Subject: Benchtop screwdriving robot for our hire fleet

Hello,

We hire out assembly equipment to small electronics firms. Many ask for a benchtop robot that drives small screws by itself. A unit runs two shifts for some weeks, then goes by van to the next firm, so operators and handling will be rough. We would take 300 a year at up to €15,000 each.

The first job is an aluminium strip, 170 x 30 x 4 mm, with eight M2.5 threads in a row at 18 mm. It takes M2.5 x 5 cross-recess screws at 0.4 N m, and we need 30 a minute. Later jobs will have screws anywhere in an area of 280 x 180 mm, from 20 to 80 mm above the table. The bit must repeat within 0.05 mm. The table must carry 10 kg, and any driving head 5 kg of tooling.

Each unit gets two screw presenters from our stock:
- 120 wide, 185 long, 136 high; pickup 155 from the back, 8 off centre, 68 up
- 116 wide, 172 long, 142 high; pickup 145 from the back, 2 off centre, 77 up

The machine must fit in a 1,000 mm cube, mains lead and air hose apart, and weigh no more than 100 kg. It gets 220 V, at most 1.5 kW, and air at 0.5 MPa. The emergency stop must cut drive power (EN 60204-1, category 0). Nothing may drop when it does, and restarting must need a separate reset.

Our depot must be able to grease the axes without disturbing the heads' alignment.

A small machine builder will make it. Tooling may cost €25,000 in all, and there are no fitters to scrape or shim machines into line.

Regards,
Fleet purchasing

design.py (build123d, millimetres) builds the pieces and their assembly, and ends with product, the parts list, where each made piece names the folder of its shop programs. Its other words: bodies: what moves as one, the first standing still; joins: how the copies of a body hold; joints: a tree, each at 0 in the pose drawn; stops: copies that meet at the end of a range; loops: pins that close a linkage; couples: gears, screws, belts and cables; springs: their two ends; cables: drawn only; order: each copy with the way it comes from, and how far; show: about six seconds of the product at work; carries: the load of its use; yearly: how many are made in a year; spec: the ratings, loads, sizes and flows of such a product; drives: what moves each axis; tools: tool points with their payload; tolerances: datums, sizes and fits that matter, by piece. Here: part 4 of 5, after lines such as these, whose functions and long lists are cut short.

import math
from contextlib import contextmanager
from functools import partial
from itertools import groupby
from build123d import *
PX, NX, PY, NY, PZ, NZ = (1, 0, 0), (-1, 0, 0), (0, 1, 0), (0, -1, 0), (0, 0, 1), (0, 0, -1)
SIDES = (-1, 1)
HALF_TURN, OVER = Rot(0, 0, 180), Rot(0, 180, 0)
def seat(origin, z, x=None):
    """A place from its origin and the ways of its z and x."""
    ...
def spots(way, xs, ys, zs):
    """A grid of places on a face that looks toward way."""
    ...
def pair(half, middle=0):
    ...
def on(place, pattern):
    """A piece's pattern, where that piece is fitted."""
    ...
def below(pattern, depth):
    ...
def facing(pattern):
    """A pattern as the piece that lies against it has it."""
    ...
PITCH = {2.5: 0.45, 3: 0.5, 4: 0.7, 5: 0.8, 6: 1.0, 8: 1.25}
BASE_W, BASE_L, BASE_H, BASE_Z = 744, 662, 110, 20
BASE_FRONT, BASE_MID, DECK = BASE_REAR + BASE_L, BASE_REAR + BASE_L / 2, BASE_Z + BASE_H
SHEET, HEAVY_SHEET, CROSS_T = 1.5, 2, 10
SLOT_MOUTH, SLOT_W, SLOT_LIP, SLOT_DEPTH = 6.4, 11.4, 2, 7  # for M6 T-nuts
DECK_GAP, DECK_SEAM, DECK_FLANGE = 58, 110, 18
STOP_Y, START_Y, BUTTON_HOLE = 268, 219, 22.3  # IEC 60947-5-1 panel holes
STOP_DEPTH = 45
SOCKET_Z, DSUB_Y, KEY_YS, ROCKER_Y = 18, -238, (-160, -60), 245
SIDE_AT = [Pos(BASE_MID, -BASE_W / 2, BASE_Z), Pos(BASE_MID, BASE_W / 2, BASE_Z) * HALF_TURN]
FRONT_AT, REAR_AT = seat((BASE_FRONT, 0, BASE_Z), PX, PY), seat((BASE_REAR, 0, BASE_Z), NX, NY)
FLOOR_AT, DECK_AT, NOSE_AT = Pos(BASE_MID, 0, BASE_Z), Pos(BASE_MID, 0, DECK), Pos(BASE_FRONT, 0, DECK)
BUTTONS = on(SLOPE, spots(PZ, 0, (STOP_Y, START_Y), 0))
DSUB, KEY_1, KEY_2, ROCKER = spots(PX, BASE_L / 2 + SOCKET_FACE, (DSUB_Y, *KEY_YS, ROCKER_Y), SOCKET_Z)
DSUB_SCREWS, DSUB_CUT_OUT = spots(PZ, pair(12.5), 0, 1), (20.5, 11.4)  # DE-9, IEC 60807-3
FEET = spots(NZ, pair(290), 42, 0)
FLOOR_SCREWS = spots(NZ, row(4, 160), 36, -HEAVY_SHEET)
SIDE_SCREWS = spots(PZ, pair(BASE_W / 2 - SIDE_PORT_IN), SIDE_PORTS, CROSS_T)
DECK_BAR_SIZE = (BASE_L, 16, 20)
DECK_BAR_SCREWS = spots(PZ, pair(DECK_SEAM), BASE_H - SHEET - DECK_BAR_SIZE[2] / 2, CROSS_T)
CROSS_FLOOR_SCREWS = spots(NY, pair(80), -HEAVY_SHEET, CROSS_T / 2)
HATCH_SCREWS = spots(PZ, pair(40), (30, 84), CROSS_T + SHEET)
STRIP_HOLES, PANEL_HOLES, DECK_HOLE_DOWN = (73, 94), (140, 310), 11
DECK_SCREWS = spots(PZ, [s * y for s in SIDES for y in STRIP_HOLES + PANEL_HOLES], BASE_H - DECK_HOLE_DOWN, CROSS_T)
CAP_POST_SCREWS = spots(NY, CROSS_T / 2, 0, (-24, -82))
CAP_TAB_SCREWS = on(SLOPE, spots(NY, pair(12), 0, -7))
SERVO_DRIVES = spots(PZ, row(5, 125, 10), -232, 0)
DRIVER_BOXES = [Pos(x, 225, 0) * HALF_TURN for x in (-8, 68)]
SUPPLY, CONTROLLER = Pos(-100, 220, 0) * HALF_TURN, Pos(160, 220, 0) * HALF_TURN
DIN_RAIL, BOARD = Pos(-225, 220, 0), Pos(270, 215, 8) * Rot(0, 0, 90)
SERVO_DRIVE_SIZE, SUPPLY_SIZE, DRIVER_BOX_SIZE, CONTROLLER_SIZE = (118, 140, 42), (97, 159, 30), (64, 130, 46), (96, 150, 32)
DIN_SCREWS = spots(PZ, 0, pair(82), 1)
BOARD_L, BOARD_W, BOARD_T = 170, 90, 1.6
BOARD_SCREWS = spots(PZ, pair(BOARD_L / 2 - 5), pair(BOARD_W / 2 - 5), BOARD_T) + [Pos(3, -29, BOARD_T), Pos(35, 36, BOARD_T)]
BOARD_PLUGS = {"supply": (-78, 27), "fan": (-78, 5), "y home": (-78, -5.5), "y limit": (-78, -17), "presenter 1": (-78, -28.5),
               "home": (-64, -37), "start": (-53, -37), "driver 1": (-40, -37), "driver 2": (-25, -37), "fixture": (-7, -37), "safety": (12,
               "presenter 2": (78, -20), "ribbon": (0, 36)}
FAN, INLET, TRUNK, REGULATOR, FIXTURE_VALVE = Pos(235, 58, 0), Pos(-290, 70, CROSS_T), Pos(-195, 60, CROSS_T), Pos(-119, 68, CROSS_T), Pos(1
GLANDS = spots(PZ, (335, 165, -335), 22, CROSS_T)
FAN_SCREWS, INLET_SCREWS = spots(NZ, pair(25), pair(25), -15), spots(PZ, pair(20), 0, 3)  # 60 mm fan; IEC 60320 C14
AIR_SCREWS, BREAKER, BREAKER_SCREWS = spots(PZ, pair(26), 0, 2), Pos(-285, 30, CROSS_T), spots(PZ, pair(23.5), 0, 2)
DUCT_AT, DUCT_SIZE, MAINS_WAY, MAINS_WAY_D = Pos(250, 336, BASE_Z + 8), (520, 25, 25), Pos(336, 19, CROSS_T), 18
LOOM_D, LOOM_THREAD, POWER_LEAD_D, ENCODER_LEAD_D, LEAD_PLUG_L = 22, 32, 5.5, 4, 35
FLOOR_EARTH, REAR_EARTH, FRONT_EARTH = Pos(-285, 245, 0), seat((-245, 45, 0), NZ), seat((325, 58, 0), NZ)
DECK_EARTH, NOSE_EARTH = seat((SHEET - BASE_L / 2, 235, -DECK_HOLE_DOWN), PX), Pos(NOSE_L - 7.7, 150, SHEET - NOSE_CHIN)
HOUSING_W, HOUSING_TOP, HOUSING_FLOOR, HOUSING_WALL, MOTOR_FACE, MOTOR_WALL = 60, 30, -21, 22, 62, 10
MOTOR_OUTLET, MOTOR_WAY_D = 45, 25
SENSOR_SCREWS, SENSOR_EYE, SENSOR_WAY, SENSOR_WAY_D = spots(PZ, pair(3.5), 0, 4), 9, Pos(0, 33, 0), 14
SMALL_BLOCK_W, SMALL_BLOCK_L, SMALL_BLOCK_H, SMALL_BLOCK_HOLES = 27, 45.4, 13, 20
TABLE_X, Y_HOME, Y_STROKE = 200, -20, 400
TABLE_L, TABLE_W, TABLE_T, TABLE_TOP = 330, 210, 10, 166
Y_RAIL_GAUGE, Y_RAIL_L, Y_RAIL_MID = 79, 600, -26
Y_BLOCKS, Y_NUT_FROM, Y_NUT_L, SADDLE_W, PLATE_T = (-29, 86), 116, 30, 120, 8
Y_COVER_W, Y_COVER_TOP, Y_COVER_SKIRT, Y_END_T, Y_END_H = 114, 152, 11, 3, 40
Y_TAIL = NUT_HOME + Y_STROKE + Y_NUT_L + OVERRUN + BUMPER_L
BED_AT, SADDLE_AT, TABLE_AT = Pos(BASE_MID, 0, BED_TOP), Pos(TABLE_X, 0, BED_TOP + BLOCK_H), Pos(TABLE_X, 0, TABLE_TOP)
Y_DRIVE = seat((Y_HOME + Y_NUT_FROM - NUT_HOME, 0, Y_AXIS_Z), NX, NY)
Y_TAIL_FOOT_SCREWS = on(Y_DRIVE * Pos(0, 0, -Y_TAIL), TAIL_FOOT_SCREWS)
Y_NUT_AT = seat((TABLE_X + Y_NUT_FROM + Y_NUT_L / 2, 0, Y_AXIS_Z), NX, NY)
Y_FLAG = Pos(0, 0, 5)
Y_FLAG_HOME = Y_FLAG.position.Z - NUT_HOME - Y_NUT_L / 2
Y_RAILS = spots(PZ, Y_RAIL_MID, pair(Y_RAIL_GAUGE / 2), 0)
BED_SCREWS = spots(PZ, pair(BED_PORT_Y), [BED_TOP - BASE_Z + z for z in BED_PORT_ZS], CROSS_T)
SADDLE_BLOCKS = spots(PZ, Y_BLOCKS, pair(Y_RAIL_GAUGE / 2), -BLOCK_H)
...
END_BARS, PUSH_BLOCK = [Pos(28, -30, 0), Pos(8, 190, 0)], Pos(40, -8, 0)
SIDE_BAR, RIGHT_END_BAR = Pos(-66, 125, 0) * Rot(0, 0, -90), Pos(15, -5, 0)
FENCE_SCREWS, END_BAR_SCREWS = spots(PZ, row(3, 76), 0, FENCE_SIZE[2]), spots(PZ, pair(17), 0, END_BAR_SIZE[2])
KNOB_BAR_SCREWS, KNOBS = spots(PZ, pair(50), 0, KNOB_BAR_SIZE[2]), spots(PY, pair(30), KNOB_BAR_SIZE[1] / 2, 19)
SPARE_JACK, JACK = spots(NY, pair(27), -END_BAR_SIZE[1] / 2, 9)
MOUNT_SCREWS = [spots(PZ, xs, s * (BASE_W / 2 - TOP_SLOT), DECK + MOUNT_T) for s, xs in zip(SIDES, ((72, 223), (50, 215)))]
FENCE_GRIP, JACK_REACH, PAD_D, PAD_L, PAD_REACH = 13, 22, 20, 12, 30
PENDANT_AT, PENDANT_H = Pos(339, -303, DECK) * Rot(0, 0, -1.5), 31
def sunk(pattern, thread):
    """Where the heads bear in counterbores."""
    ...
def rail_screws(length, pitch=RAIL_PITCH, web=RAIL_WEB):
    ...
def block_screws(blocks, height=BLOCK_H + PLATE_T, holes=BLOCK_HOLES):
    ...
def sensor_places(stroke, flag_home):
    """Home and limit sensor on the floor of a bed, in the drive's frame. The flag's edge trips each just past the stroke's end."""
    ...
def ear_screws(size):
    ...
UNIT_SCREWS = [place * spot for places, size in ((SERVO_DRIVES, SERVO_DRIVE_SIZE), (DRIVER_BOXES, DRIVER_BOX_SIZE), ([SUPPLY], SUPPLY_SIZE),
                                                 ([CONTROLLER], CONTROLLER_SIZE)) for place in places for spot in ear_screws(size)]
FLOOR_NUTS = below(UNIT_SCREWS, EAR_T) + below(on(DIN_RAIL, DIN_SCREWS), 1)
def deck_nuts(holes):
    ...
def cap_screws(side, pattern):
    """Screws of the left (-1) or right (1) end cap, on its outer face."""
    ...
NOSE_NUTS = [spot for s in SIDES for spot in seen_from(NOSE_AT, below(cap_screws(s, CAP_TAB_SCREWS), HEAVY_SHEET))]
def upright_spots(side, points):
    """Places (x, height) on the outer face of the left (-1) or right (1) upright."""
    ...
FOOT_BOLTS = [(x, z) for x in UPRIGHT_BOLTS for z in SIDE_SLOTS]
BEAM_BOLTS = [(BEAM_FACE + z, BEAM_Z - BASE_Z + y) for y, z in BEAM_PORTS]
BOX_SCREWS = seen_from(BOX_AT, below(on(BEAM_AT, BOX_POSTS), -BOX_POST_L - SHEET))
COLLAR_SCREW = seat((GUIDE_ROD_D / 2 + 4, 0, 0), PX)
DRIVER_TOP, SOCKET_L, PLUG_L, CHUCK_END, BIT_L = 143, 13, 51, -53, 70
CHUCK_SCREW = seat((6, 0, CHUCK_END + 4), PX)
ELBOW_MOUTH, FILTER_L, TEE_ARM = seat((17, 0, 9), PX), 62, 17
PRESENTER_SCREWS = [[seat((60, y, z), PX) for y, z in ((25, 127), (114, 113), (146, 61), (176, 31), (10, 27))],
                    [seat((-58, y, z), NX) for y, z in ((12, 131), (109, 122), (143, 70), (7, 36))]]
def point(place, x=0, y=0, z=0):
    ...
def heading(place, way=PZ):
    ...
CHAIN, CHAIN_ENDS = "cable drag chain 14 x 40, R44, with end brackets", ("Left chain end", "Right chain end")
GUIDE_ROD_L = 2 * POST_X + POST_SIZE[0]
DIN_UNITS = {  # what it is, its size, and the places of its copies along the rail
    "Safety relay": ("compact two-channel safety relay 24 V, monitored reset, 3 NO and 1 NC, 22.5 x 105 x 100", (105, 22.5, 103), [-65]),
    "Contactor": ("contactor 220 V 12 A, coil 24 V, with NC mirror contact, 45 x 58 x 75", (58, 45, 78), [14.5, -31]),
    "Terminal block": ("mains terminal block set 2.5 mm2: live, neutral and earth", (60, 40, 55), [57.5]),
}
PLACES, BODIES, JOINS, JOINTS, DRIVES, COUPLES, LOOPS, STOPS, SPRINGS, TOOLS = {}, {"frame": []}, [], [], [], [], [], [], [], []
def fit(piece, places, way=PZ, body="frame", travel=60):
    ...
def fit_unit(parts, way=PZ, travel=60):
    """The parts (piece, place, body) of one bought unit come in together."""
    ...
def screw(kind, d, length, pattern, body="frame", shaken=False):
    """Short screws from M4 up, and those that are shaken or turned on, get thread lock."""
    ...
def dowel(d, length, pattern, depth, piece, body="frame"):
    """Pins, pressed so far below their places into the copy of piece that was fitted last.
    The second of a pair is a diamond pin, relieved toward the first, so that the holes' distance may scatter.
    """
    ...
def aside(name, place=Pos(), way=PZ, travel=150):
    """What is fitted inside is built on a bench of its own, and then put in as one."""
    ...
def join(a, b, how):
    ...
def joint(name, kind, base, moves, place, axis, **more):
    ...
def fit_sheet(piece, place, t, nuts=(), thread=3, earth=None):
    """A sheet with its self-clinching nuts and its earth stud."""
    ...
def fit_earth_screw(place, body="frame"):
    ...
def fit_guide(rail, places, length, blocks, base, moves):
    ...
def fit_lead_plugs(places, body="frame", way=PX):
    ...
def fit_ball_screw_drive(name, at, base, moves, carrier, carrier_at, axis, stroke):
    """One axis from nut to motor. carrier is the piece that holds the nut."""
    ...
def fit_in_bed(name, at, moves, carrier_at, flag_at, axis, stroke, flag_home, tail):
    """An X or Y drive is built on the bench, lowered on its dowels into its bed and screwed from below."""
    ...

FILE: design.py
def build_y_module():
    fit("Y bed", BED_AT)
    fit_guide("Y rail", on(BED_AT, Y_RAILS), Y_RAIL_L, on(SADDLE_AT, SADDLE_BLOCKS), "frame", "table")
    fit_in_bed("y", Y_DRIVE, "table", Y_NUT_AT, Y_NUT_AT * Y_FLAG, PX, [Y_HOME - TABLE_X, Y_HOME + Y_STROKE - TABLE_X], Y_FLAG_HOME, Y_TAIL)
    screw("Cap", 5, 16, Y_TAIL_FOOT_SCREWS)
    fit("Saddle", SADDLE_AT, body="table")
    screw("Cap", 4, 8, sunk(on(SADDLE_AT, block_screws(SADDLE_BLOCKS)), 4), "table")
    screw("Cap", 5, 12, sunk(on(SADDLE_AT, Y_NUT_SCREWS), 5), "table")
    for cheek in on(SADDLE_AT, CHEEKS):
        dowel(4, 12, on(cheek, CHEEK_PINS), 7, "Saddle", "table")
        fit("Cheek", cheek, NY, "table")
        screw("Cap", 4, 16, on(cheek, CHEEK_SCREWS), "table")


def build_base():
    for piece, plate in (("Front plate", FRONT_AT), ("Rear plate", REAR_AT)):
        fit(piece, plate)
        screw("Cap", 6, 25, on(plate, BED_SCREWS))
    fit_earth_screw(REAR_AT * REAR_EARTH)
    fit_earth_screw(FRONT_AT * FRONT_EARTH)
    fit("Plate grommet", FRONT_AT * MAINS_WAY)
    fit("Motor hatch", REAR_AT * Pos(0, 0, CROSS_T))
    screw("Pan", 4, 8, on(REAR_AT, HATCH_SCREWS))
    for k, place in enumerate(DECK_HALVES, 1):
        with aside(f"deck strip {k}", place, [(0, 30, 0), (0, 0, 60)]):
            fit_sheet("Deck strip", place, SHEET, deck_nuts(STRIP_HOLES))
        fit("Deck bar", place * Pos(0, DECK_SEAM, -SHEET - DECK_BAR_SIZE[2]), NZ, travel=120)
    screw("Cap", 5, 20, on(FRONT_AT, DECK_BAR_SCREWS) + on(REAR_AT, DECK_BAR_SCREWS))
    for side, upright, s, mount in zip(SIDE_AT, UPRIGHT_AT, SIDES, MOUNT_SCREWS):
        with aside(("left" if s < 0 else "right") + " side", side, NY):
            fit("Left base side" if s < 0 else "Right base side", side)
            nuts = below(on(upright, upright_spots(s, FOOT_BOLTS)), UPRIGHT_T + SLOT_LIP) + below(mount, MOUNT_T + SLOT_LIP)
            fit("T nut", nuts[::-1], NX, travel=350)
    screw("Cap", 6, 25, on(FRONT_AT, SIDE_SCREWS) + on(REAR_AT, SIDE_SCREWS))
    with aside("bottom panel", way=NZ):
        panel = fit_sheet("Bottom panel", FLOOR_AT, HEAVY_SHEET, FLOOR_NUTS, 4, FLOOR_EARTH)
        for standoff in fit("Board standoff", below(on(FLOOR_AT * BOARD, BOARD_SCREWS), BOARD_T + 10), NZ):
            join(standoff, panel, "press")
    screw("Pan", 4, 10, on(FRONT_AT, CROSS_FLOOR_SCREWS) + on(REAR_AT, CROSS_FLOOR_SCREWS))
    for side in SIDE_AT:
        screw("Pan", 4, 8, on(side, FLOOR_SCREWS))
        fit("Foot", below(on(side, FEET), -HEAVY_SHEET))


def build_electrics():
    fit("Fan", REAR_AT * FAN, NZ)
    screw("Cap", 4, 20, on(REAR_AT * FAN, FAN_SCREWS))
    fit("Mains inlet", REAR_AT * INLET)
    screw("Pan", 3, 10, on(REAR_AT * INLET, INLET_SCREWS))
    fit("Breaker", REAR_AT * BREAKER)
    screw("Pan", 3, 10, on(REAR_AT * BREAKER, BREAKER_SCREWS))
    join(fit("Mains duct", DUCT_AT, [(0, 0, 5), (0, -30, 0), (0, 0, 130)]), "Right base side-1", "glue")
    fit_lead_plugs(Y_PLUGS, way=[(0, 0, -50), (0, 130, 0)])
    fit("Cable gland", on(REAR_AT, GLANDS))
    fit("Loom gland", REAR_AT * TRUNK)
    for piece, place in (("Air regulator", REGULATOR), ("Fixture valve", FIXTURE_VALVE)):
        fit(piece, REAR_AT * place)
        screw("Pan", 4, 10, on(REAR_AT * place, AIR_SCREWS))
    fit("Tee 6", SUPPLY_TEE)
    for piece, places in (("Servo drive", SERVO_DRIVES), ("Driver controller", DRIVER_BOXES), ("Power supply", [SUPPLY]), ("Motion controller", [CONTROLLER])):
        fit(piece, on(FLOOR_AT, places), travel=130)
    rail = fit("DIN rail", FLOOR_AT * DIN_RAIL, travel=130)
    screw("Pan", 4, 6, on(FLOOR_AT, UNIT_SCREWS + on(DIN_RAIL, DIN_SCREWS)))
    for piece, (_, _, ys) in DIN_UNITS.items():
        for unit in fit(piece, on(FLOOR_AT * DIN_RAIL, spots(PZ, 0, ys, 0)), travel=130):
            join(unit, rail, "snap")
    fit("IO board", FLOOR_AT * BOARD, travel=130)
    screw("Pan", 3, 6, on(FLOOR_AT * BOARD, BOARD_SCREWS))
    fit("Pendant socket", FLOOR_AT * DSUB)
    fit("Jack post", on(FLOOR_AT * DSUB, DSUB_SCREWS))
    fit("Socket nut", [spot * OVER * Rot(0, 0, 30) for spot in below(on(FLOOR_AT * DSUB, DSUB_SCREWS), 1 + HEAVY_SHEET)], [(0, 0, 12), (0, 120, 0)])
    for key in on(FLOOR_AT, [KEY_1, KEY_2]):
        fit("Panel key", key)
        fit("Key nut", key * Pos(0, 0, -HEAVY_SHEET) * OVER, [(0, 0, 17), (0, 120, 0)])
    join(fit("Mains switch", FLOOR_AT * ROCKER), "Bottom panel-1", "snap")


def close_base():
    for k, place in enumerate(DECK_HALVES, 1):
        with aside(f"deck panel {k}"):
            fit_sheet("Deck panel", place, SHEET, deck_nuts(PANEL_HOLES), earth=DECK_EARTH)
    screw("Cap", 3, 14, on(FRONT_AT, DECK_SCREWS) + on(REAR_AT, DECK_SCREWS))
    with aside("Y cover with its ends"):
        fit("Y cover", Pos(BASE_MID, 0, Y_COVER_TOP))
        for end in Y_ENDS:
            fit("Y cover end", end)
            screw("Pan", 3, 8, on(end, Y_COVER_SCREWS))
    screw("Cap", 3, 14, on(FRONT_AT, Y_END_SCREWS) + on(REAR_AT, Y_END_SCREWS))
    with aside("nose", way=PX):
        fit_sheet("Front panel", NOSE_AT, SHEET, NOSE_NUTS, earth=NOSE_EARTH)
        for piece, button in zip(("Stop button", "Start button"), on(NOSE_AT, BUTTONS)):
            fit(piece, button)
            fit("Button nut", button * Pos(0, 0, -SHEET) * OVER, travel=27)
        fit("Stop contacts", NOSE_AT * BUTTONS[0], NZ, travel=20)
    for s in SIDES:
        fit("End cap", NOSE_AT * Pos(0, s * (BASE_W - HEAVY_SHEET) / 2 - HEAVY_SHEET / 2, 0), (0, s, 0))
        screw("Pan", 4, 8, cap_screws(s, CAP_POST_SCREWS))
        screw("Pan", 3, 6, cap_screws(s, CAP_TAB_SCREWS))


def fit_upright(k):
    """An upright goes on sideways, over the dowels that set the bridge square to the table's travel."""
    s, side = SIDES[k], ("Left", "Right")[k]
    dowel(5, 12, FOOT_PINS[k], 5.5, f"{side} base side")
    upright, bolts = fit(f"{side} upright", UPRIGHT_AT[k], (0, s, 0)), on(UPRIGHT_AT[k], upright_spots(s, FOOT_BOLTS))
    screw("Cap", 6, 12, below(bolts, UPRIGHT_T - UPRIGHT_INNER_WALL))
    for plug in fit("Hole plug", bolts):
        join(plug, upright, "press")


def build_bridge():
    fit_upright(0)
    with aside("beam", way=[(0, 20, 0), (0, 0, 200)]):
        fit("Beam", BEAM_AT)
        for pins in BEAM_PINS:
            dowel(4, 16, on(BEAM_AT, pins), 10, "Beam")
        for rail in on(BEAM_AT, X_RAILS):
            fit("X rail", rail)
            screw("Cap", 4, 16, on(rail, rail_screws(X_RAIL_L)))
        for k, (drive, carriage, s) in enumerate(zip(on(BEAM_AT, X_DRIVES), CARRIAGE_AT, SIDES)):
            stroke = sorted((s * X_HOMES[k] - HEAD_YS[k], s * (X_HOMES[k] - X_STROKE) - HEAD_YS[k]))
            fit_in_bed(f"x{k + 1}", drive, f"carriage {k + 1}", carriage * X_NUTS[k], carriage * X_NUTS[k], PY, stroke, X_FLAG_HOME, X_TAIL)
        for k, carriage in enumerate(CARRIAGE_AT):
            body = f"carriage {k + 1}"
            fit("Guide block", on(carriage, CARRIAGE_BLOCKS), PX, body, X_RAIL_L)
            fit("Carriage", carriage, body=body)
            for spot in on(carriage, below(BAR_PINS, -PLATE_T)):
                dowel(5, 12, [spot], 7, "Carriage", body)
            screw("Cap", 4, 8, sunk(on(carriage, block_screws(CARRIAGE_BLOCKS)), 4), body)
            screw("Cap", 5, 12, sunk(on(carriage * X_NUTS[k], X_NUT_SCREWS), 5), body)
            if k == 0:  # between the two carriages
                fit("X bumper", on(carriage, CARRIAGE_BUMPERS), [(0, 0, 10), (0, 60, 0)], body)
        fit_earth_screw(BEAM_AT * BEAM_EARTH)
        fit("Terminal strip", BEAM_AT * JUNCTION)
        screw("Pan", 4, 8, on(BEAM_AT * JUNCTION, ear_screws(JUNCTION_SIZE)))
        fit("Box spacer", on(BEAM_AT, BOX_POSTS))
        fit("Under cover", UNDER_AT, NZ)
        screw("Pan", 4, 8, on(UNDER_AT, UNDER_SCREWS))
    fit_upright(1)
    for upright, s in zip(UPRIGHT_AT, SIDES):
        screw("Button", 5, 40, on(upright, upright_spots(s, BEAM_BOLTS)))
        screw("Pan", 4, 6, on(upright, upright_spots(s, SPARE_HOLES)))
    with aside("left cover", way=PX, travel=120):
        fit("Left beam cover", COVER_AT)
        fit("Cover splice", SPLICE_AT, NZ)
        screw("Pan", 3, 5, on(SPLICE_AT, SPLICE_SCREWS[:2]))
    fit("Right beam cover", COVER_AT, PX, travel=120)
    screw("Pan", 3, 5, on(SPLICE_AT, SPLICE_SCREWS[2:]))
    screw("Pan", 4, 6, on(COVER_AT, COVER_END_SCREWS))
    screw("Pan", 3, 5, on(COVER_AT, COVER_LIP_SCREWS))
    screw("Pan", 4, 8, on(COVER_AT, COVER_TOP_SCREWS))
    fit("Tee 6", BOX_TEE, PY)
    for plugs in X_PLUGS:
        fit_lead_plugs(plugs, way=NX)
    fit("Loom clamp", BEAM_AT * LOOM_CLAMP)
    screw("Pan", 4, 8, on(BEAM_AT * LOOM_CLAMP, LOOM_CLAMP_SCREWS))
    with aside("rear box", way=NX):
        box = fit_sheet("Rear box", BOX_AT, SHEET, earth=BOX_EARTH)
        for edging in fit("Box grommet", on(BOX_AT, BOX_WAYS), PX):
            join(edging, box, "clamp")
    screw("Pan", 4, 8, on(BOX_AT, BOX_SCREWS))


def build_z_axis(n, head, carriage):
    base, slide, plate = f"carriage {n}", f"slide {n}", carriage * HEAD_PLATE
    fit("Carriage bar", on(carriage, spots(PZ, 0, BAR_ZS, PLATE_T)), body=base)
    with aside(f"head plate {n}", plate):
        fit("Head plate", plate, body=base)
        dowel(5, 12, on(plate, facing(BAR_PINS)), 7, "Head plate", base)
        dowel(4, 16, on(head * Z_BODY, Z_BODY_PINS), 16, "Head plate", base)
        if n == 1:
            fit("Photo sensor", plate * GAP_SENSOR, body=base)
            screw("Pan", 3, 10, on(plate * GAP_SENSOR, SENSOR_SCREWS), base)
    screw("Cap", 5, 40, sunk(on(plate, BAR_SCREWS), 5), base)
    if n == 2:
        fit("Gap flag", plate * GAP_FLAG, [(15, 0, 0), (0, 0, -30)], base)
        screw("Button", 3, 5, on(plate * GAP_FLAG, Z_FLAG_SCREWS), base, shaken=True)
    fit("Z body", head * Z_BODY, PY, base)
    screw("Button", 4, 14, on(head * Z_BODY, Z_BODY_SCREWS), base)
    dowel(4, 16, on(head * Z_BODY, Z_END_PINS), 8, "Z body", base)
    slider = head * SLIDER
    fit_guide("Z rail", [head * Z_BODY * Z_RAIL], Z_RAIL_L, on(slider, SLIDER_BLOCKS), base, slide)
    with aside(f"z{n} drive", head, PY):
        fit_ball_screw_drive(f"z{n}", head, base, slide, "Z slider", slider, PZ, [-Z_STROKE, 0])
    screw("Cap", 4, 12, on(head, Z_HOUSING_SCREWS), base)
    fit("Z end plate", head * Z_END, NZ, base)
    screw("Cap", 3, 12, sunk(on(head * Z_END, Z_END_SCREWS), 3), base)
    fit("Z bumper", head * Z_END * Pos(*Z_FOOT_BUMPER, 0), [(0, 0, 10), (0, 60, 0)], base)
    screw("Cap", 3, 30, on(slider, block_screws(SLIDER_BLOCKS, SMALL_BLOCK_H + 27, SMALL_BLOCK_HOLES)), slide)
    fit_earth_screw(head * HEAD_EARTH, base)
    shelf = head * SHELF
    fit("Chain shelf", shelf, NY, base)
    screw("Cap", 4, 16, on(shelf, SHELF_SCREWS), base)
    fit("Shelf grommet", shelf * SHELF_WAY, body=base)
    fit("Ejector", shelf * EJECTOR, body=base)
    screw("Cap", 4, 12, on(shelf * EJECTOR, EJECTOR_SCREWS), base)
    fit_lead_plugs(on(head, Z_PLUGS), base)
    for s in SIDES:
        fit("Head side plate", head * Pos(s * (Z_BODY_W + HEAVY_SHEET) / 2, 0, 0), (s, 0, 0), base)
        screw("Pan", 4, 8, on(head, spots((s, 0, 0), s * (Z_BODY_W / 2 + HEAVY_SHEET), SIDE_PLATE_Y, SIDE_PLATE_ZS)), base)
    fit("Photo sensor", head * Z_SENSOR, body=base)
    screw("Pan", 3, 8, on(head * Z_SENSOR, SENSOR_SCREWS), base)
    screw("Pan", 3, 5, on(head, Z_SIDE_SCREWS), base)
    fit("Z flag", slider * Z_FLAG, PX, slide)
    screw("Button", 3, 5, on(slider * Z_FLAG, Z_FLAG_SCREWS), slide, shaken=True)
    fit("Z cover", head * Z_COVER, PY, base)
    screw("Countersunk", 3, 8, on(head * Z_COVER, Z_COVER_SCREWS), base)
    dowel(4, 20, on(slider * SLIDE, SLIDE_PINS), 7, "Z slider", slide)
    fit("Slide plate", slider * SLIDE, PY, slide)
    screw("Cap", 4, 12, sunk(on(slider * SLIDE, SLIDE_SCREWS), 4), slide)


def build_driver(n, tool):
    slide, floats, spindle, nozzle = f"slide {n}", f"float {n}", f"spindle {n}", f"nozzle {n}"
    (lower, upper), holder = on(tool, FLOAT_BRACKETS), tool * HOLDER
    feet, bush_tops = on(lower, spots(PZ, pair(ROD_Y), 0, BRACKET_T)), on(holder, spots(PZ, pair(ROD_Y), 0, BUSH_TOP))
    with aside(f"float unit {n}", tool, PY):
        fit("Float bracket", lower, body=slide)
        dowel(4, 16, on(lower, FLOAT_BRACKET_PINS), 16, "Float bracket", slide)
        fit("Float rod", below(feet, ROD_SEAT), body=slide)
        screw("Button", 4, 12, on(lower, spots(NZ, pair(ROD_Y), 0, 0)), slide, shaken=True)
        cushions = fit("Float cushion", feet, body=slide, travel=90)
        with aside(f"holder {n}", holder):
            clamp = fit("Driver holder", holder, body=floats)
            for bush in fit("Ball bush", below(bush_tops, BALL_BUSH_L / 2), body=floats):
                join(bush, clamp, "glue")  # with retaining compound; the spring presses it on its floor
        fit("Seat washer", bush_tops, body=floats)
        for washer in below(bush_tops, -SEAT_WASHER_T):
            spring = fit("Float spring", washer, body=slide)
            SPRINGS.append({"copy": spring, "from": [floats, point(washer)], "to": [slide, point(washer, z=FLOAT_SPRING["fitted_length"])]})
        fit("Float bracket", upper, NZ, slide)
        dowel(4, 16, on(upper, FLOAT_BRACKET_PINS[::-1]), 16, "Float bracket", slide)
        fit("Tool plate", tool, NY, slide)
        screw("Cap", 4, 12, sunk(on(lower, FLOAT_BRACKET_SCREWS) + on(upper, FLOAT_BRACKET_SCREWS), 4), slide)
        stop_pin = dowel(5, 16, on(tool, FLOAT_STOP), 16, "Tool plate", slide)
    screw("Cap", 4, 10, sunk(on(tool, TOOL_SCREWS), 4), slide)
    joint(floats, "slide", slide, floats, holder, PZ, range=[0, FLOAT_STROKE])
    STOPS.extend([{"joint": floats, "at": 0, "between": [clamp, cushions[0]]}, {"joint": floats, "at": FLOAT_STROKE, "between": [clamp, stop_pin]}])

    nose, _, _, _, chuck = fit_unit([("Driver nose", holder, floats), ("Driver body", holder, floats), ("Driver socket", holder * Pos(0, 0, DRIVER_TOP), floats),
                                     ("Driver plug", holder * Pos(0, 0, DRIVER_TOP + SOCKET_L), floats), ("Driver spindle", holder, spindle)], travel=130)
    screw("Cap", 4, 25, on(holder, CLAMP_SCREW), floats, shaken=True)
    join(nose, clamp, "clamp")
    fit("Bit", holder * Pos(0, 0, -SUCTION_DOWN), NZ, spindle, 30)
    fit("Chuck screw", holder * CHUCK_SCREW, body=spindle, travel=10)
    joint(spindle, "hinge", floats, spindle, holder, NZ)
    DRIVES.append({"joint": spindle, "by": [nose, chuck], "rated": 0.4, "peak": 0.6, "speed": 6000})

    suction = holder * SUCTION
    fit("Suction body", suction, NZ, floats, 72)
    fit("Bit seal", suction * Pos(0, 0, SUCTION_ROOM + 1), NZ, floats, 48)
    washer = fit("Seal washer", suction * Pos(0, 0, SUCTION_ROOM - WASHER_T), NZ, floats, 45)
    spring = fit("Nozzle spring", suction * Pos(0, 0, NOZZLE_SEAT + NOZZLE_FLANGE_T), NZ, floats, 45)
    tip = fit("Nozzle", suction * Pos(0, 0, NOZZLE_SEAT), NZ, nozzle, 40)
    cap = fit("Nozzle cap", suction, NZ, floats, 45)
    fit("Elbow 6", suction * SUCTION_PORT, body=floats, travel=20)
    fit("Vacuum filter", FILTER_AT[n - 1], PX, floats)
    joint(nozzle, "slide", floats, nozzle, suction, PZ, range=[0, NOZZLE_STROKE])
    STOPS.extend([{"joint": nozzle, "at": 0, "between": [tip, cap]}, {"joint": nozzle, "at": NOZZLE_STROKE, "between": [tip, washer]}])
    SPRINGS.append({"copy": spring, "from": [nozzle, point(suction, z=NOZZLE_SEAT + NOZZLE_FLANGE_T)], "to": [floats, point(suction, z=SUCTION_ROOM - WASHER_T)]})
    TOOLS.append({"on": f"Tool plate-{len(PLACES['Tool plate'])}", "at": point(tool, 0, PLATE_T, -TOOL_L), "payload_kg": 5})


def build_lid():
    top = NEST_AT * Pos(0, 0, NEST_SIZE[2])
    under, pivot, stud = top * Pos(0, 0, LID_GAP), top * Pos(0, -PIVOT_Y, 0), top * Pos(0, PIVOT_Y, 0)
    screw("Cap", 5, 20, on(NEST_AT, spots(NZ, 0, PIVOT_Y, 0)), "shuttle", shaken=True)
    fit("Seat nut", stud, body="shuttle")
    fit("Workpiece", top, body="shuttle")
    fit("Lid spacer", pivot, body="shuttle")
    with aside("lid"):
        lid = fit("Nest lid", under, body="lid")
        screw("Pan", 3, 8, on(under, LID_STOP), "lid", shaken=True)
        STOPS.extend({"joint": "lid", "at": angle, "between": [BODIES["lid"][-1], "Nest-1"]} for angle in (0, -LID_SWING))
        for pad in fit("Lid pad", on(under, LID_PADS), NZ, "lid"):
            join(pad, lid, "glue")
    washer = fit("Wave washer", pivot * Pos(0, 0, LID_GAP + LID_T), body="shuttle")
    fit("Pivot pin", pivot, body="shuttle", travel=70)
    fit("Pivot clip", pivot * Pos(0, 0, -NEST_SIZE[2] - 0.7) * Rot(0, 0, 90), NX, "shuttle")
    wing_nut = fit("Wing nut", stud * Pos(0, 0, LID_GAP + LID_T), body="wing nut")
    joint("wing nut", "screw", "shuttle", "wing nut", stud, PZ, pitch=PITCH[5], range=[0, 4680], comes_out=True, holds_by=[wing_nut, lid])
    joint("lid", "hinge", "shuttle", "lid", pivot, PZ, range=[-LID_SWING, 0], after={"wing nut": 360}, holds_by=[washer, lid])


def build_slide():
    """Nest, rods and posts go together on the bench."""
    fit("Nest", NEST_AT, body="shuttle")
    bushes = []
    for k, place in enumerate(on(NEST_AT, BUSH_BLOCKS), 1):
        with aside(f"bush block {k}", place, NZ, 50):
            fit("Bush block", place, body="shuttle")
            bushes.append(fit("Ball bush", place * seat((0, 0, ROD_Z - NEST_Z), PX), body="shuttle"))
            for s in SIDES:
                join(fit("Circlip", place * seat((s * (BUSH_BLOCK_T / 2 + 0.1), 0, ROD_Z - NEST_Z), (s, 0, 0)), body="shuttle"), bushes[-1], "snap")
        screw("Cap", 4, 8, sunk(on(place, BUSH_BLOCK_SCREWS), 4), "shuttle")
    for place, rod_end in zip(on(NEST_AT, LUGS), ROD_ENDS[::-1]):
        fit("Push lug", place, NZ, "shuttle")
        screw("Cap", 4, 8, sunk(on(place, LUG_SCREWS), 4), "shuttle")
        fit("Floating joint", rod_end, body="shuttle")
    build_lid()
    for y in pair(POST_Y):
        places = [NEST_AT * seat((x, y, ROD_Z - NEST_Z), PX, NZ) for x in COLLAR_XS]
        collars = fit("Stop collar", places, PX, "table")
        rod = fit("Guide rod", NEST_AT * seat((-GUIDE_ROD_L / 2, y, ROD_Z - NEST_Z), PX), body="table", travel=200)
        fit("Set screw", [place * COLLAR_SCREW for place in places], body="table")
        for post in (post for post in on(TABLE_AT, POSTS) if post.position.Y == y):
            join(rod, fit("Rod post", post, PX if post.position.X > TABLE_X else NX, "table"), "clamp")
    joint("shuttle", "slide", "table", "shuttle", NEST_AT, PX, range=[-SHUTTLE_STROKE, 0])
    STOPS.extend({"joint": "shuttle", "at": at, "between": [bush, collar]} for at, bush, collar in zip((0, -SHUTTLE_STROKE), bushes[1::2], collars))


def build_table():
    fit("Table", TABLE_AT, body="table")
    screw("Cap", 4, 12, sunk([cheek * spot for cheek in on(SADDLE_AT, CHEEKS) for spot in TABLE_SCREWS], 4), "table")
    fit("Hose clip", TABLE_AT * HOSE_CLIP, body="table")
    screw("Pan", 4, 8, [TABLE_AT * HOSE_CLIP * HOSE_CLIP_SCREW], "table")
    fit("Tee 4", FIXTURE_TEES, NZ, "table")
    fit("Fixture base", TABLE_AT, body="table")
    screw("Cap", 5, 16, sunk(on(TABLE_AT, FIXTURE_BASE_SCREWS), 5), "table")
    with aside("slide", travel=80):
        build_slide()
    for post in on(TABLE_AT, POSTS):
        screw("Cap", 4, 12, on(post, POST_SCREWS), "table")
        screw("Button", 4, 16, on(post, POST_CLAMP), "table", shaken=True)
    for bracket, s, ports, rod_end in zip(on(TABLE_AT, CYLINDER_BRACKETS), (1, -1), CYLINDER_ELBOWS, ROD_ENDS):
        barrel_at = bracket * CYLINDER * Rot(0, 0, s * 90)
        with aside(f"cylinder {len(PLACES.get('Cylinder', [])) + 1}", bracket, PX, 40):
            fit("Cylinder bracket", bracket, body="table")
            cylinder = fit_unit([("Cylinder", barrel_at, "table"), ("Cylinder rod", rod_end * Pos(0, 0, JOINT_L - ROD_IN_JOINT), "shuttle")], travel=100)
            fit("Cylinder nut", bracket * seat((0, 0, CYLINDER_Z), NX), body="table", travel=100)
            fit("Rod nut", rod_end * Pos(0, 0, JOINT_L), NZ, "shuttle")
        screw("Cap", 4, 10, on(bracket, CYLINDER_BRACKET_SCREWS), "table")
        fit("Speed controller", on(bracket * CYLINDER, ports), body="table", travel=40)
        join(fit("Reed switch", barrel_at * REED_SWITCH, NY, "table"), cylinder[0], "snap")
    # Both cylinders work together, with 100 and 91 N at 0.5 MPa, and the needles set the speed; one is named
    DRIVES.append({"joint": "shuttle", "by": cylinder, "rated": 170, "peak": 190, "speed": 100})

def build_presenters():
    for piece, at, screws in zip(("Left mount", "Right mount"), (LEFT_AT, RIGHT_AT), MOUNT_SCREWS):
        fit(piece, at)
        screw("Cap", 6, 10, sunk(screws, 6))
    for piece, places, screws in (("Fence", [LEFT_AT * LEFT_FENCE, RIGHT_AT * RIGHT_FENCE], FENCE_SCREWS), ("Knob bar", [RIGHT_AT * KNOB_BAR], KNOB_BAR_SCREWS),
                                  ("End bar", on(LEFT_AT, [*END_BARS, SIDE_BAR]) + [RIGHT_AT * RIGHT_END_BAR], END_BAR_SCREWS)):
        fit(piece, places)
        screw("Cap", 4, 20, [place * spot for place in places for spot in below(screws, screws[0].position.Z - FENCE_GRIP)])
    for k, knob in enumerate(on(RIGHT_AT * KNOB_BAR, KNOBS), 1):
        body = f"knob {k}"
        fit("Star knob", knob * Pos(0, 0, 2), body=body)
        nut = fit("Pad nut", knob * Pos(0, 0, PAD_L - PAD_REACH), NZ, body)
        pad = fit("Clamp pad", knob * Pos(0, 0, -PAD_REACH), NZ, body)
        joint(body, "screw", "frame", body, knob, heading(knob), pitch=PITCH[6], range=[0, 1080], holds_by=[pad, "Right presenter-1"])
        STOPS.extend([{"joint": body, "at": 0, "between": [pad, "Right presenter-1"]}, {"joint": body, "at": 1080, "between": [nut, "Knob bar-1"]}])
    for side, at, screws in zip(("Left", "Right"), (LEFT_AT, RIGHT_AT), PRESENTER_SCREWS):
        display = [("Presenter display", at * RIGHT_PRESENTER["display"], "frame")] * (side == "Right")
        with aside(side.lower() + " presenter", travel=100):
            fit_unit([(f"{side} presenter{part}", at, "frame") for part in ("", " lid", " works")] + display)
            screw("Pan", 3, 5, on(at, screws))  # its case screws come fitted
    join("Right presenter-1", "Right mount-1", "rests")  # the star knobs also clamp it against its fence
    fit("Push block", LEFT_AT * PUSH_BLOCK)
    screw("Cap", 6, 35, below([LEFT_AT * END_BARS[0] * JACK], JACK_REACH - 35))
    screw("Cap", 6, 25, below([LEFT_AT * SIDE_BAR * JACK], END_BAR_SIZE[1] + 1 - 25))  # presses the left presenter against its fence


def chain_pins(reach):
    """(outward, up) of a chain's pins from its first, when its last lies at reach."""
    def on_path(lower, along):
        angle = min(max(along - lower, 0) / CHAIN_R, math.pi)
        return min(along, lower) + CHAIN_R * math.sin(angle) - max(along - lower - math.pi * CHAIN_R, 0), CHAIN_R * (1 - math.cos(angle))

    lower = (CHAIN_LINKS * CHAIN_PITCH - math.pi * CHAIN_R + reach) / 2
    for _ in range(6):  # in the bend a link is a chord, so the lower run is found by trial
        along, pins = 0, [(0, 0)]
        for _ in range(CHAIN_LINKS):
            for _ in range(6):
                along += CHAIN_PITCH - math.dist(on_path(lower, along), pins[-1])
            pins.append(on_path(lower, along))
        lower += (reach - pins[-1][0]) / 2
    return pins


def chain_links(k, shift=0):
    """Each link's first pin, its slope and its bend against the link before, with head k moved by shift."""
    pins = chain_pins(SIDES[k] * (HEAD_YS[k] + shift) - CHAIN_FIXED_Y)
    slopes = [math.degrees(math.atan2(abs(b[1] - a[1]), b[0] - a[0])) for a, b in zip(pins, pins[1:])]
    return [(pin, slope, slope - before) for pin, slope, before in zip(pins, slopes, [0] + slopes)]


def build_chain(k):
    carriage, end = f"carriage {k + 1}", HEAD_AT[k] * SHELF * CHAIN_END
    links = [(("Inner chain link", "Outer chain link")[j % 2], place, body) for j, (body, place) in enumerate(LINKS[k].items())]
    fit_unit([("Chain foot", CHAIN_AT[k], "frame"), *links, (CHAIN_ENDS[k], end, carriage)], [(0, 0, 3), (-SIDES[k] * 100, 0, 0)])
    screw("Pan", 4, 10, on(CHAIN_AT[k], CHAIN_FOOT_SCREWS))
    screw("Cap", 4, 12, on(end, CHAIN_END_SCREWS), carriage)
    before = "frame"
    for (body, place), (_, _, bend) in zip(LINKS[k].items(), chain_links(k)):
        joint(body, "hinge", before, body, place, heading(place, PX), range=[round(limit - bend, 1) for limit in CHAIN_BENDS], limp=before != "frame")
        before = body
    LOOPS.append({"between": [before, carriage], "at": point(end, z=CHAIN_PIN_Z), "axis": list(PX)})


SUCTION, SUCTION_PORT = Pos(0, 0, -SUCTION_DOWN - SUCTION_L), seat((0, PORT_FLAT, PORT_Z), PY, (-0.5, 0, 1))
CYLINDER_ELBOWS = [[seat((s * 9, 0, z), (s, 0, 0), (0, -1, 1.5)) for z in CYLINDER_PORTS] for s in SIDES]
FILTER_AT = [seat((156, HEAD_YS[0] + 54, 500), (0, -1, 0.8), PX), seat((156, HEAD_YS[1] + 72, 484), (0, -1, 0.95), PX)]
FIXTURE_TEES = [seat((x, -97, TABLE_TOP + z), PY, PX) for x, z in ((74, 4.5), (56, 14.5))]
SUPPLY_TEE, BOX_TEE = seat((-126, 68, 88), NX), seat((-121, 0, 500), NZ, NY)  # the tees hang in their tubes
DECK_HALVES = [DECK_AT, DECK_AT * HALF_TURN]
TOOL_AT = [head * SLIDER * SLIDE * TOOL for head in HEAD_AT]
ROD_ENDS = [NEST_AT * seat((s * (BUSH_X + LUG_SIZE[0] / 2), 0, CYLINDER_Z - NEST_Z), (s, 0, 0)) for s in (1, -1)]
LINKS = [{f"chain {k + 1} link {j}": at * Pos(0, u, CHAIN_PIN_Z + z) * Rot(slope, 0, 0) for j, ((u, z), slope, _) in enumerate(chain_links(k), 1)} for k, at in enumerate(CHAIN_AT)]
# Each servo's power and encoder plug hang in its leads, with z toward the motor
Y_PLUGS = [seat((x, -112, BASE_Z + z), PY, NX) for x, z in ((-55, 5), (-40, 7))]
X_PLUGS = [[seat((-130, s * 280, BEAM_Z + s * z), (0, s, 0)) for z in (42, 22)] for s in SIDES]
Z_PLUGS = [seat((-3, -80, Z_MOTOR_FACE + MOTOR_OUTLET + z), PY, way) for z, way in ((-8, PX), (9, NX))]

build_y_module()
build_base()
build_electrics()
close_base()
build_table()
build_presenters()
build_bridge()
for number, (head, carriage, tool) in enumerate(zip(HEAD_AT, CARRIAGE_AT, TOOL_AT), 1):
    build_z_axis(number, head, carriage)
    build_driver(number, tool)
build_chain(0)
build_chain(1)
pendant = fit_unit([("Pendant", PENDANT_AT, "frame"), *[(f"Pendant {part}", PENDANT_AT * Pos(0, 0, PENDANT_H), "frame") for part in ("bezel", "keypad", "screen")]])
join(pendant[0], "Deck panel-2", "rests")
fit("Mains plug", REAR_AT * INLET)
# A head crosses the middle only when the other has made way, and goes right down only beside the fixture.
MAKE_WAY = {"x1": {"x2": 160}, "x2": {"x1": -150}, "z1": {"y": 180}, "z2": {"y": 180}}
for axis in JOINTS:
    if axis["name"] in MAKE_WAY:
        axis["after"] = MAKE_WAY[axis["name"]]


# ---------------------------------------------------------------- cables and tubes
# Rails
#   220 V AC, 7 A: inlet with filter and fuse > breaker 10 A > duct > mains switch > duct > terminals > 24 V supply,
#   and > two contactors in series > five servo drives and two driver controllers (1.5 mm2).
#   24 V DC, 6.5 A: supply > motion controller (0.4 A), safety relay and contactors (0.5 A) and I/O board (2.5 A: valves, fan, sensors, presenters, SAFE).
#   SAFE, 24 V DC, 0.8 A: I/O board > a contact of the safety relay > both Z brakes and both coils of the fixture valve.
#   30 V DC, 3 A: each driver controller > its driver.
#   Earth: inlet > a stud of its own in the bottom panel > DIN rail > earth terminals > rear and front plate, both deck panels and front panel,
#   and > loom > beam > rear box, and through each chain to its Z housing.
# Loads
#   Servos: each has a screened power lead (4 x 0.75 mm2, 9 A peak) and a screened encoder lead, unbroken from its drive to its own two plugs.
#   Y: drive 1, under the bed. X1, X2: drives 2 and 3 > loom > rear box. Z1, Z2: drives 4 and 5 > loom > chains.
#   Drivers: driver controllers > loom > chains > the arches over the heads, unbroken; started by outputs RUN1 and RUN2.
#   The bridge's 24 V: I/O board > one 16-core lead in the loom > terminal strip > four X sensors, and two leads through each chain:
#   one for the ejector's valve and vacuum switch and the Z brake, one for the Z home sensor and, on the left, the head gap sensor.
#   Fixture valve and the shuttle's two reed switches, fan, Y sensors, start button, home key and the presenters: I/O board > ribbon > motion controller.
#   Pendant socket: motion controller.
#   Stop button: both contacts > safety relay. It drops both contactors and SAFE, so the brakes close and the fixture valve centres and vents
#   both cylinders; its NC contact tells the controller (input STOP). Only the reset key restarts it, through both contactors' mirror contacts.
# Air, 0.5 MPa: supply hose > regulator > tee > fixture valve > speed controllers > cylinders, and > tee in the rear box > chains > ejectors > filters > suction heads.
CABLES = []
ARCH_Z = 865  # the drivers' leads and vacuum tubes arch over the Z servos with slack for the whole Z stroke
BLACK, GREY_LEAD, PALE_TUBE, BLUE_TUBE, EARTH = "black rubber", "grey plastic", "#e4e4dc plastic", "blue plastic", "#7fb030 plastic"


def laid(d, corners, body="frame"):
    """Points of a cable that runs straight from corner to corner, and round each at 3.3 diameters."""
    corners = [Vector(*c) for c in corners]
    ways = [(b - a).normalized() for a, b in zip(corners, corners[1:])]
    points = [(corners[0], ways[0])]
    for corner, a, b in zip(corners[1:], ways, ways[1:]):
        reach = 3.3 * d * math.tan(math.radians(a.get_angle(b)) / 2)
        points += [(corner - a * reach, a), (corner + b * reach, b)]
    points.append((corners[-1], ways[-1]))
    points = [p for p, q in zip(points, points[1:]) if (q[0] - p[0]).length > 0.5] + points[-1:]
    return hung(body, *points)


def hung(body, *points):
    return [[body, [round(v, 2) for v in at], [round(v, 3) for v in Vector(*way).normalized()]] for at, way in points]


def cable(d, through, finish=BLACK):
    CABLES.append({"d": d, "finish": finish, "through": through})


def wire(d, *corners, finish=BLACK):
    cable(d, laid(d, corners), finish)


def to_board(plug, height=56):
    """The last corner of a lead, over its plug on the I/O board, and the plug."""
    x, y, z = point(FLOOR_AT * BOARD, *BOARD_PLUGS[plug], BOARD_T + 2)
    return (x, y, height), (x, y, z)


def from_sensor(sensor):
    return point(sensor, 0, 22, 5), point(sensor * SENSOR_WAY, z=5)


def terminal(piece, side, z, across=0, copy=0):
    """A point on the rear (-1) or front (1) face of a unit on the DIN rail."""
    _, size, ys = DIN_UNITS[piece]
    x, y, _ = point(FLOOR_AT * DIN_RAIL, side * size[0] / 2, ys[copy] + across)
    return x, y, z


def ahead(x, end):
    """The corner at x from which a lead runs straight to its end, and that end."""
    return (x, *end[1:]), end


# Where each lead lies in the loom: power and encoder of X1, X2, Z1 and Z2, then the two drivers, the 24 V lead and the earth
LOOM_SERVOS = [((-7.5, -3), (-3.5, -7.8)), ((7.5, -3), (3.5, -7.8)), ((-7.5, 3), (-3.5, 8)), ((7.5, 3), (3.5, 8))]
LOOM_DRIVERS, LOOM_SIGNALS, LOOM_EARTH = [(-3, 2), (3, 2)], (0, -3), (0, 9)
LEAD_DS, LOOM_TOP = (POWER_LEAD_D, ENCODER_LEAD_D), BEAM_AT * LOOM_CLAMP * Pos(0, -14, LOOM_D / 2)


def loom_foot(place):
    return point(REAR_AT * TRUNK, *place, -CROSS_T - 2)


def loom_head(place):
    return point(LOOM_TOP, place[0], 0, place[1])


def wire_power():
    relay, mains = partial(terminal, "Safety relay"), partial(terminal, "Terminal block")
    first, second = (partial(terminal, "Contactor", copy=k) for k in (0, 1))
    _, duct, z = point(FRONT_AT * MAINS_WAY)

    def link(d, start, x, end, finish=BLACK):
        wire(d, start, (x, *start[1:]), *ahead(x, end), finish=finish)

    link(4, (-66, 296, 90), -46, (-61, 296, 55))
    wire(5, (-61, 280, z + 5), (-40, 280, z + 5), (-40, duct, z + 3), (595, duct, z + 3), (595, ROCKER_Y + 13.6, z + 3))
    wire(5, (595, ROCKER_Y + 13.6, z - 3), (595, duct, z - 3), (-38, duct, z - 3), *ahead(-38, mains(-1, z - 3, -12)))
    link(4, mains(1, 52, -12), 55, first(1, 52))
    link(4, first(-1, 74, -8), -34, second(-1, 74, 8))
    wire(4, *ahead(78, mains(1, 42, -12))[::-1], (78, 105, 40), (112, 105, 40), (112, 130.5, 40))
    for k, contactor in enumerate((second, first)):  # coil and mirror contact
        link(3, relay(-1, 40 + 6 * k), -54, contactor(-1, 40 + 6 * k), GREY_LEAD)
    wire(4, (160, 130.5, 44), (160, 112, 44), (360, 112, 44), (360, 135, 44), finish="red plastic")
    wire(4, (168, 130.5, 36), (168, 106, 36), (440, 106, 36), *to_board("supply"), finish="red plastic")
    wire(3, (150, 130.5, 36), (150, 118, 36), (74, 118, 56), *ahead(74, relay(1, 56, -5)), finish="red plastic")
    wire(4, *ahead(500, relay(1, 94, 6))[::-1], *to_board("safety", 94), finish="yellow plastic")
    wire(4, *(point(NOSE_AT * BUTTONS[0], z=-STOP_DEPTH - more) for more in (0, 18)), (520, STOP_Y - 10, 70), *ahead(440, relay(1, 102)), finish="yellow plastic")
    wire(3, *from_key(KEY_YS[1], 70), (587, 150, 70), *ahead(500, relay(1, 86, -5)), finish="yellow plastic")


def from_key(y, z):
    return (588, y, 38), (587, y + 60, z)


def wire_drives():
    feed = partial(terminal, "Contactor", 1, copy=1)
    for k, drive in enumerate(on(FLOOR_AT, SERVO_DRIVES)):
        x, y, z = point(drive, 0, SERVO_DRIVE_SIZE[1] / 2 + 10, 16)
        lane = 84 + 6 * k
        under_bed = [(x + 35, y, z), (x + 35, -125, z), (x + 35, -95, 27), (x + 35, lane, 27)]
        if k:
            wire(5, *under_bed, (x + 35, lane, 78), *ahead(110, feed(78, 8 * k - 18)))
            for j, (d, place) in enumerate(zip(LEAD_DS, LOOM_SERVOS[k - 1])):
                n, start = 2 * k + j, loom_foot(place)
                across, along, socket = 6 * n - 36, 4.5 * n - 134, x - 50 + 15 * j
                wire(d, start, (-72, *start[1:]), (-72, 140, start[2]), (across, 90, 27), (across, along, 27), (socket, along, z), (socket, y, z))
        else:
            wire(5, *under_bed, (70, 130, 27), *ahead(70, feed(27, -10)))
            for d, plug, s in zip(LEAD_DS, Y_PLUGS, (1, -1)):
                start, end, outlet = point(plug), point(plug, z=LEAD_PLUG_L), point(Y_DRIVE, 0, -37, MOTOR_FACE + MOTOR_OUTLET + s * 3)
                cable(d, hung("frame", ((start[0], y, z), PY), (start, PY)))
                wire(d, end, point(plug, z=LEAD_PLUG_L + 8), (outlet[0], -30, 23), (*outlet[:2], 23), outlet)
        wire(4, (x + 18, y, z + 8), (x + 18, -115 + 5 * k, z + 8), (410 + 6 * k, -115 + 5 * k, 32), (410 + 6 * k, 90, 32), (410 + 6 * k, 135, 38), finish=GREY_LEAD)
    for k, (box, place) in enumerate(zip(on(FLOOR_AT, DRIVER_BOXES), LOOM_DRIVERS)):
        x, y, z = point(box, 0, DRIVER_BOX_SIZE[1] / 2 + 10, 20)
        wire(4, (x - 18, y, z), (x - 18, y - 16, z), (x - 18, y - 16, 72), *ahead(150, feed(70, 12 * k - 6)))
        wire(7, (x + 14, y, z), (x + 14, y - 25, z), (x + 14, y - 25, 104 + 8 * k), (-66, y - 25, 104 + 8 * k), *ahead(-66, loom_foot(place)))
        lane = y - 12 - 5 * k
        wire(3, (x + 25, y, z), (x + 25, lane, z), (x + 25, lane, 76), (500, lane, 76), *to_board(f"driver {k + 1}", 76), finish=GREY_LEAD)
    wire(7, *ahead(-70, loom_foot(LOOM_SIGNALS))[::-1], (-40, 205, 108), (480, 205, 108), *to_board("bridge", 108), finish=GREY_LEAD)
    cable(LOOM_D, hung("frame", (loom_foot((0, 0)), NX), (point(REAR_AT * TRUNK, z=24), NX), ((-196, 252, 112), (0, 1, 0.55)), ((-190, 290, 176), (0.25, 0.1, 1)),
                       ((-152, 278, 280), (0.45, -0.3, 1)), (point(LOOM_TOP, y=50), PZ), (point(LOOM_TOP), PZ)))


def wire_signals():
    wire(3, (443, 215, 48), *to_board("ribbon", 48), finish=GREY_LEAD)
    wire(3, point(NOSE_AT * BUTTONS[1], z=-26), (578, START_Y, 84), *to_board("start", 70), finish=GREY_LEAD)
    over, down = to_board("home", 58)
    wire(3, *from_key(KEY_YS[0], 58), (587, *over[1:]), over, down, finish=GREY_LEAD)
    wire(4, (598, DSUB_Y, 38), (583, DSUB_Y, 38), (583, -195, 75), (560, -150, 75), (548, -100, 26), (548, 82, 26), (548, 82, 60), (376, 82, 60), (376, 112, 38), (376, 135, 38), finish=GREY_LEAD)

    def along_floor(plug, z):
        over, down = to_board(plug, 67)
        return (over[0], 96, z), (over[0], 96, over[2]), over, down

    for k, (sensor, plug) in enumerate(zip(on(Y_DRIVE, sensor_places(Y_STROKE, Y_FLAG_HOME)), ("y home", "y limit"))):
        x, _, z = hole = point(sensor * SENSOR_WAY, z=-18)
        rest = along_floor(plug, z)
        wire(3, *from_sensor(sensor), hole, (x, 40 + 5 * k, z), (rest[0][0], 40 + 5 * k, z), *rest, finish=GREY_LEAD)
    fan = along_floor("fan", 22)
    for shift, finish in ((1, "red plastic"), (-1, BLACK)):
        wire(1.5, *[(x + shift, y - shift, z) for x, y, z in ((-88, -205, 60), (-88, -120, 25), (-88, -40, 25), (fan[0][0], -40, 22), *fan)], finish=finish)

    start = loom_head(LOOM_SIGNALS)
    wire(7, start, (-120, start[1], 512), (-120, 128, 512), (-120, 128, BEAM_Z - 5), finish=GREY_LEAD)

    left, valve, right = (point(REAR_AT * gland) for gland in GLANDS)
    lead = along_floor("presenter 1", 26)[::-1]
    cable(6, laid(6, [*lead, (lead[-1][0], -128, 26), (-72, -128, 26), (-72, -290, 42), (-72, left[1], 42), (-130, left[1], 42)])
          + hung("frame", ((-152, -385, 48), (0, -1, 0.4)), ((-140, -432, 112), (0.1, 0, 1)), ((-135, -372, 156), (0.6, 1, 0)), ((-70, -335, 158), PX),
                 ((22, -362, 152), (1, -0.7, 0)), ((50, -425, 156), (0.3, -1, 0)), ((78, -452, 160), PX), (point(LEFT_AT, -38, -4, 20), PY)))
    cable(5, hung("frame", ((-130, left[1], 42), (-1, -0.2, 0.1)), ((-150, -378, 56), (0, -1, 0.45)), ((-139, -421, 110), (0.1, 0, 1)), ((-131, -368, 148), (0.6, 1, 0)),
                  ((-70, -329, 152), PX), ((30, -350, 146), (1, -0.7, 0)), (point(LEFT_AT, -60, 14, 28), PX)))  # its ready signal, in one sleeve with the supply as far as the gland
    cable(6, laid(6, [*to_board("presenter 2", 64)[::-1], (470, right[1], 64), (-35, right[1], 64), (-65, right[1], 42), (-130, right[1], 42)])
          + hung("frame", ((-158, 335, 90), PZ), ((-100, 335, 144), PX), ((-10, 345, 144), (1, 0.3, 0)), ((32, 385, 152), (0.6, 1, 0.1)), ((80, 406, 160), PX),
                 ((142, 406, 160), PX), (point(RIGHT_AT, -38, -4, 20), NY)))
    lead = along_floor("fixture", 23)[::-1]
    wire(3, *lead, (lead[-1][0], -50, 23), (-78, -50, 23), (-78, -90, 23), (-78, valve[1], 42), (-165, valve[1], 42), (-165, -128, 70), (-142, -128, 70))
    cable(3, hung("frame", ((-135, valve[1], 42), NX), ((-152, -150, 75), (0, 0.6, 1)), ((-131, -128, 150), (0, 0.1, 1))))  # the reed switches' cores join the bundle
    cable(7, hung("frame", (point(REAR_AT * INLET, z=42), NX), ((-195, 290, 45), (-0.4, 0, -1)), ((-250, 290, 4), NX)))


def lug(place):
    return point(place, 0, 4, 0.5)


def wire_earth():
    earth, beam = partial(terminal, "Terminal block", across=14), lug(BEAM_AT * BEAM_EARTH)
    y = earth(1, 0)[1]
    wire(3, (-66, 280, 84), (-52, 280, 84), (-52, 256, 60), (-52, 270, 23), lug(FLOOR_AT * FLOOR_EARTH), finish=EARTH)
    wire(3, earth(-1, 28), (-50, y, 28), (-90, 245, 36), lug(REAR_AT * REAR_EARTH), finish=EARTH)
    wire(3, earth(-1, 58), (-32, y, 58), (-50, 262, 90), (-90, 250, 96), lug(DECK_HALVES[0] * DECK_EARTH * HALF_TURN), finish=EARTH)
    wire(3, earth(1, 30), (82, y, 30), (82, -140, 23), (550, -140, 23), (550, -140, 90), (560, -235, 90), lug(DECK_HALVES[1] * DECK_EARTH * HALF_TURN), finish=EARTH)
    wire(3, earth(1, 50), (68, y, 50), (68, y, 99), (540, 190, 99), (608, 180, 80), (610, 172, 68), lug(NOSE_AT * NOSE_EARTH), finish=EARTH)
    wire(3, earth(1, 58), (60, y, 58), (100, 325, 56), (562, 325, 56), lug(FRONT_AT * FRONT_EARTH), finish=EARTH)
    wire(3, *ahead(-36, earth(-1, 46))[::-1], *ahead(-60, loom_foot(LOOM_EARTH)), finish=EARTH)
    start = loom_head(LOOM_EARTH)
    wire(3, start, (*start[:2], 466), (-133, 220, 462), (-133, 22, 462), beam, finish=EARTH)
    wire(3, beam, (-124, 14, 456), (-136, -15, 450), lug(BOX_AT * BOX_EARTH), finish=EARTH)


def pipe_air():
    cable(8, hung("frame", ((-126, 138, 88), PY), ((-160, 170, 60), (-1, 0, -1)), ((-250, 170, 4), NX)), BLUE_TUBE)
    wire(6, (-126, 100, 88), point(SUPPLY_TEE, TEE_ARM), finish=BLUE_TUBE)
    wire(6, point(SUPPLY_TEE, -TEE_ARM), (-126, 20, 88), (-126, -60, 70), (-126, -101, 70), finish=BLUE_TUBE)
    way = BOX_AT * BOX_WAYS[3]
    cable(6, hung("frame", (point(SUPPLY_TEE, z=TEE_ARM), NX), ((-195, 160, 98), (0, 1, 0.2)), ((-184, 246, 124), (0.1, 1, 0.6)), ((-178, 280, 178), (0.25, 0.1, 1)),
                  ((-136, 278, 280), (0.35, 0, 1)))
          + laid(6, [point(way, z=25), point(way, z=-8), (-135, 286, 454), (-135, 50, 450), point(BOX_TEE, z=50), point(BOX_TEE, z=TEE_ARM)]))


def wire_fixture():
    """A wrapped pair of tubes loops from the valve to a clip on the table. A tee in each feeds one cylinder's rod side and the other's blind side."""
    front, rear = ([bracket * CYLINDER * port * ELBOW_MOUTH for port in ports] for bracket, ports in zip(on(TABLE_AT, CYLINDER_BRACKETS), CYLINDER_ELBOWS))
    _, y, z = clip = point(TABLE_AT * HOSE_CLIP, z=7.5)
    near, middle, far = ((10, -108, 190), (1, 0, -0.5)), ((122, y, z), PX), ((365, -77, z), (0.15, 1, 0))
    cable(12, hung("frame", ((-126, -120, 112), PZ), ((-146, -122, 193), (-0.5, 0, 1)), ((-176, -122, 259), PZ), ((-136, -122, 296), PX))
          + hung("table", near, middle, (clip, PX), ((205, y, z), PX), ((312, -115, z), PX), far))

    def to_elbow(start, mouth, out):
        x, y, high = point(mouth)
        cable(4, hung("table", start, ((x + out, y - 20, z - 1), (0, 1, 0.1)), ((x, y, high), [-v for v in heading(mouth)])))

    for mouth in front:
        to_elbow(far, mouth, 24)
    for mouth, tee in zip(rear, FIXTURE_TEES):
        cable(4, hung("table", near, (point(tee, -TEE_ARM), PX)))
        cable(4, hung("table", (point(tee, TEE_ARM), PX), middle))
        to_elbow((point(tee, z=TEE_ARM), PY), mouth, -24)
    for switch, s, (end, way) in zip(PLACES["Reed switch"], (1, -1), (far, near)):
        start = point(switch, 0, -11.5, 6)
        cable(2.5, hung("table", (start, (s, 0, 0)), ((start[0] + s * 22, *start[1:]), (s, 0, 0)), ((start[0] + s * 36, -12, z + 12), (0, -1, -0.6)), (end, [-v for v in way])))
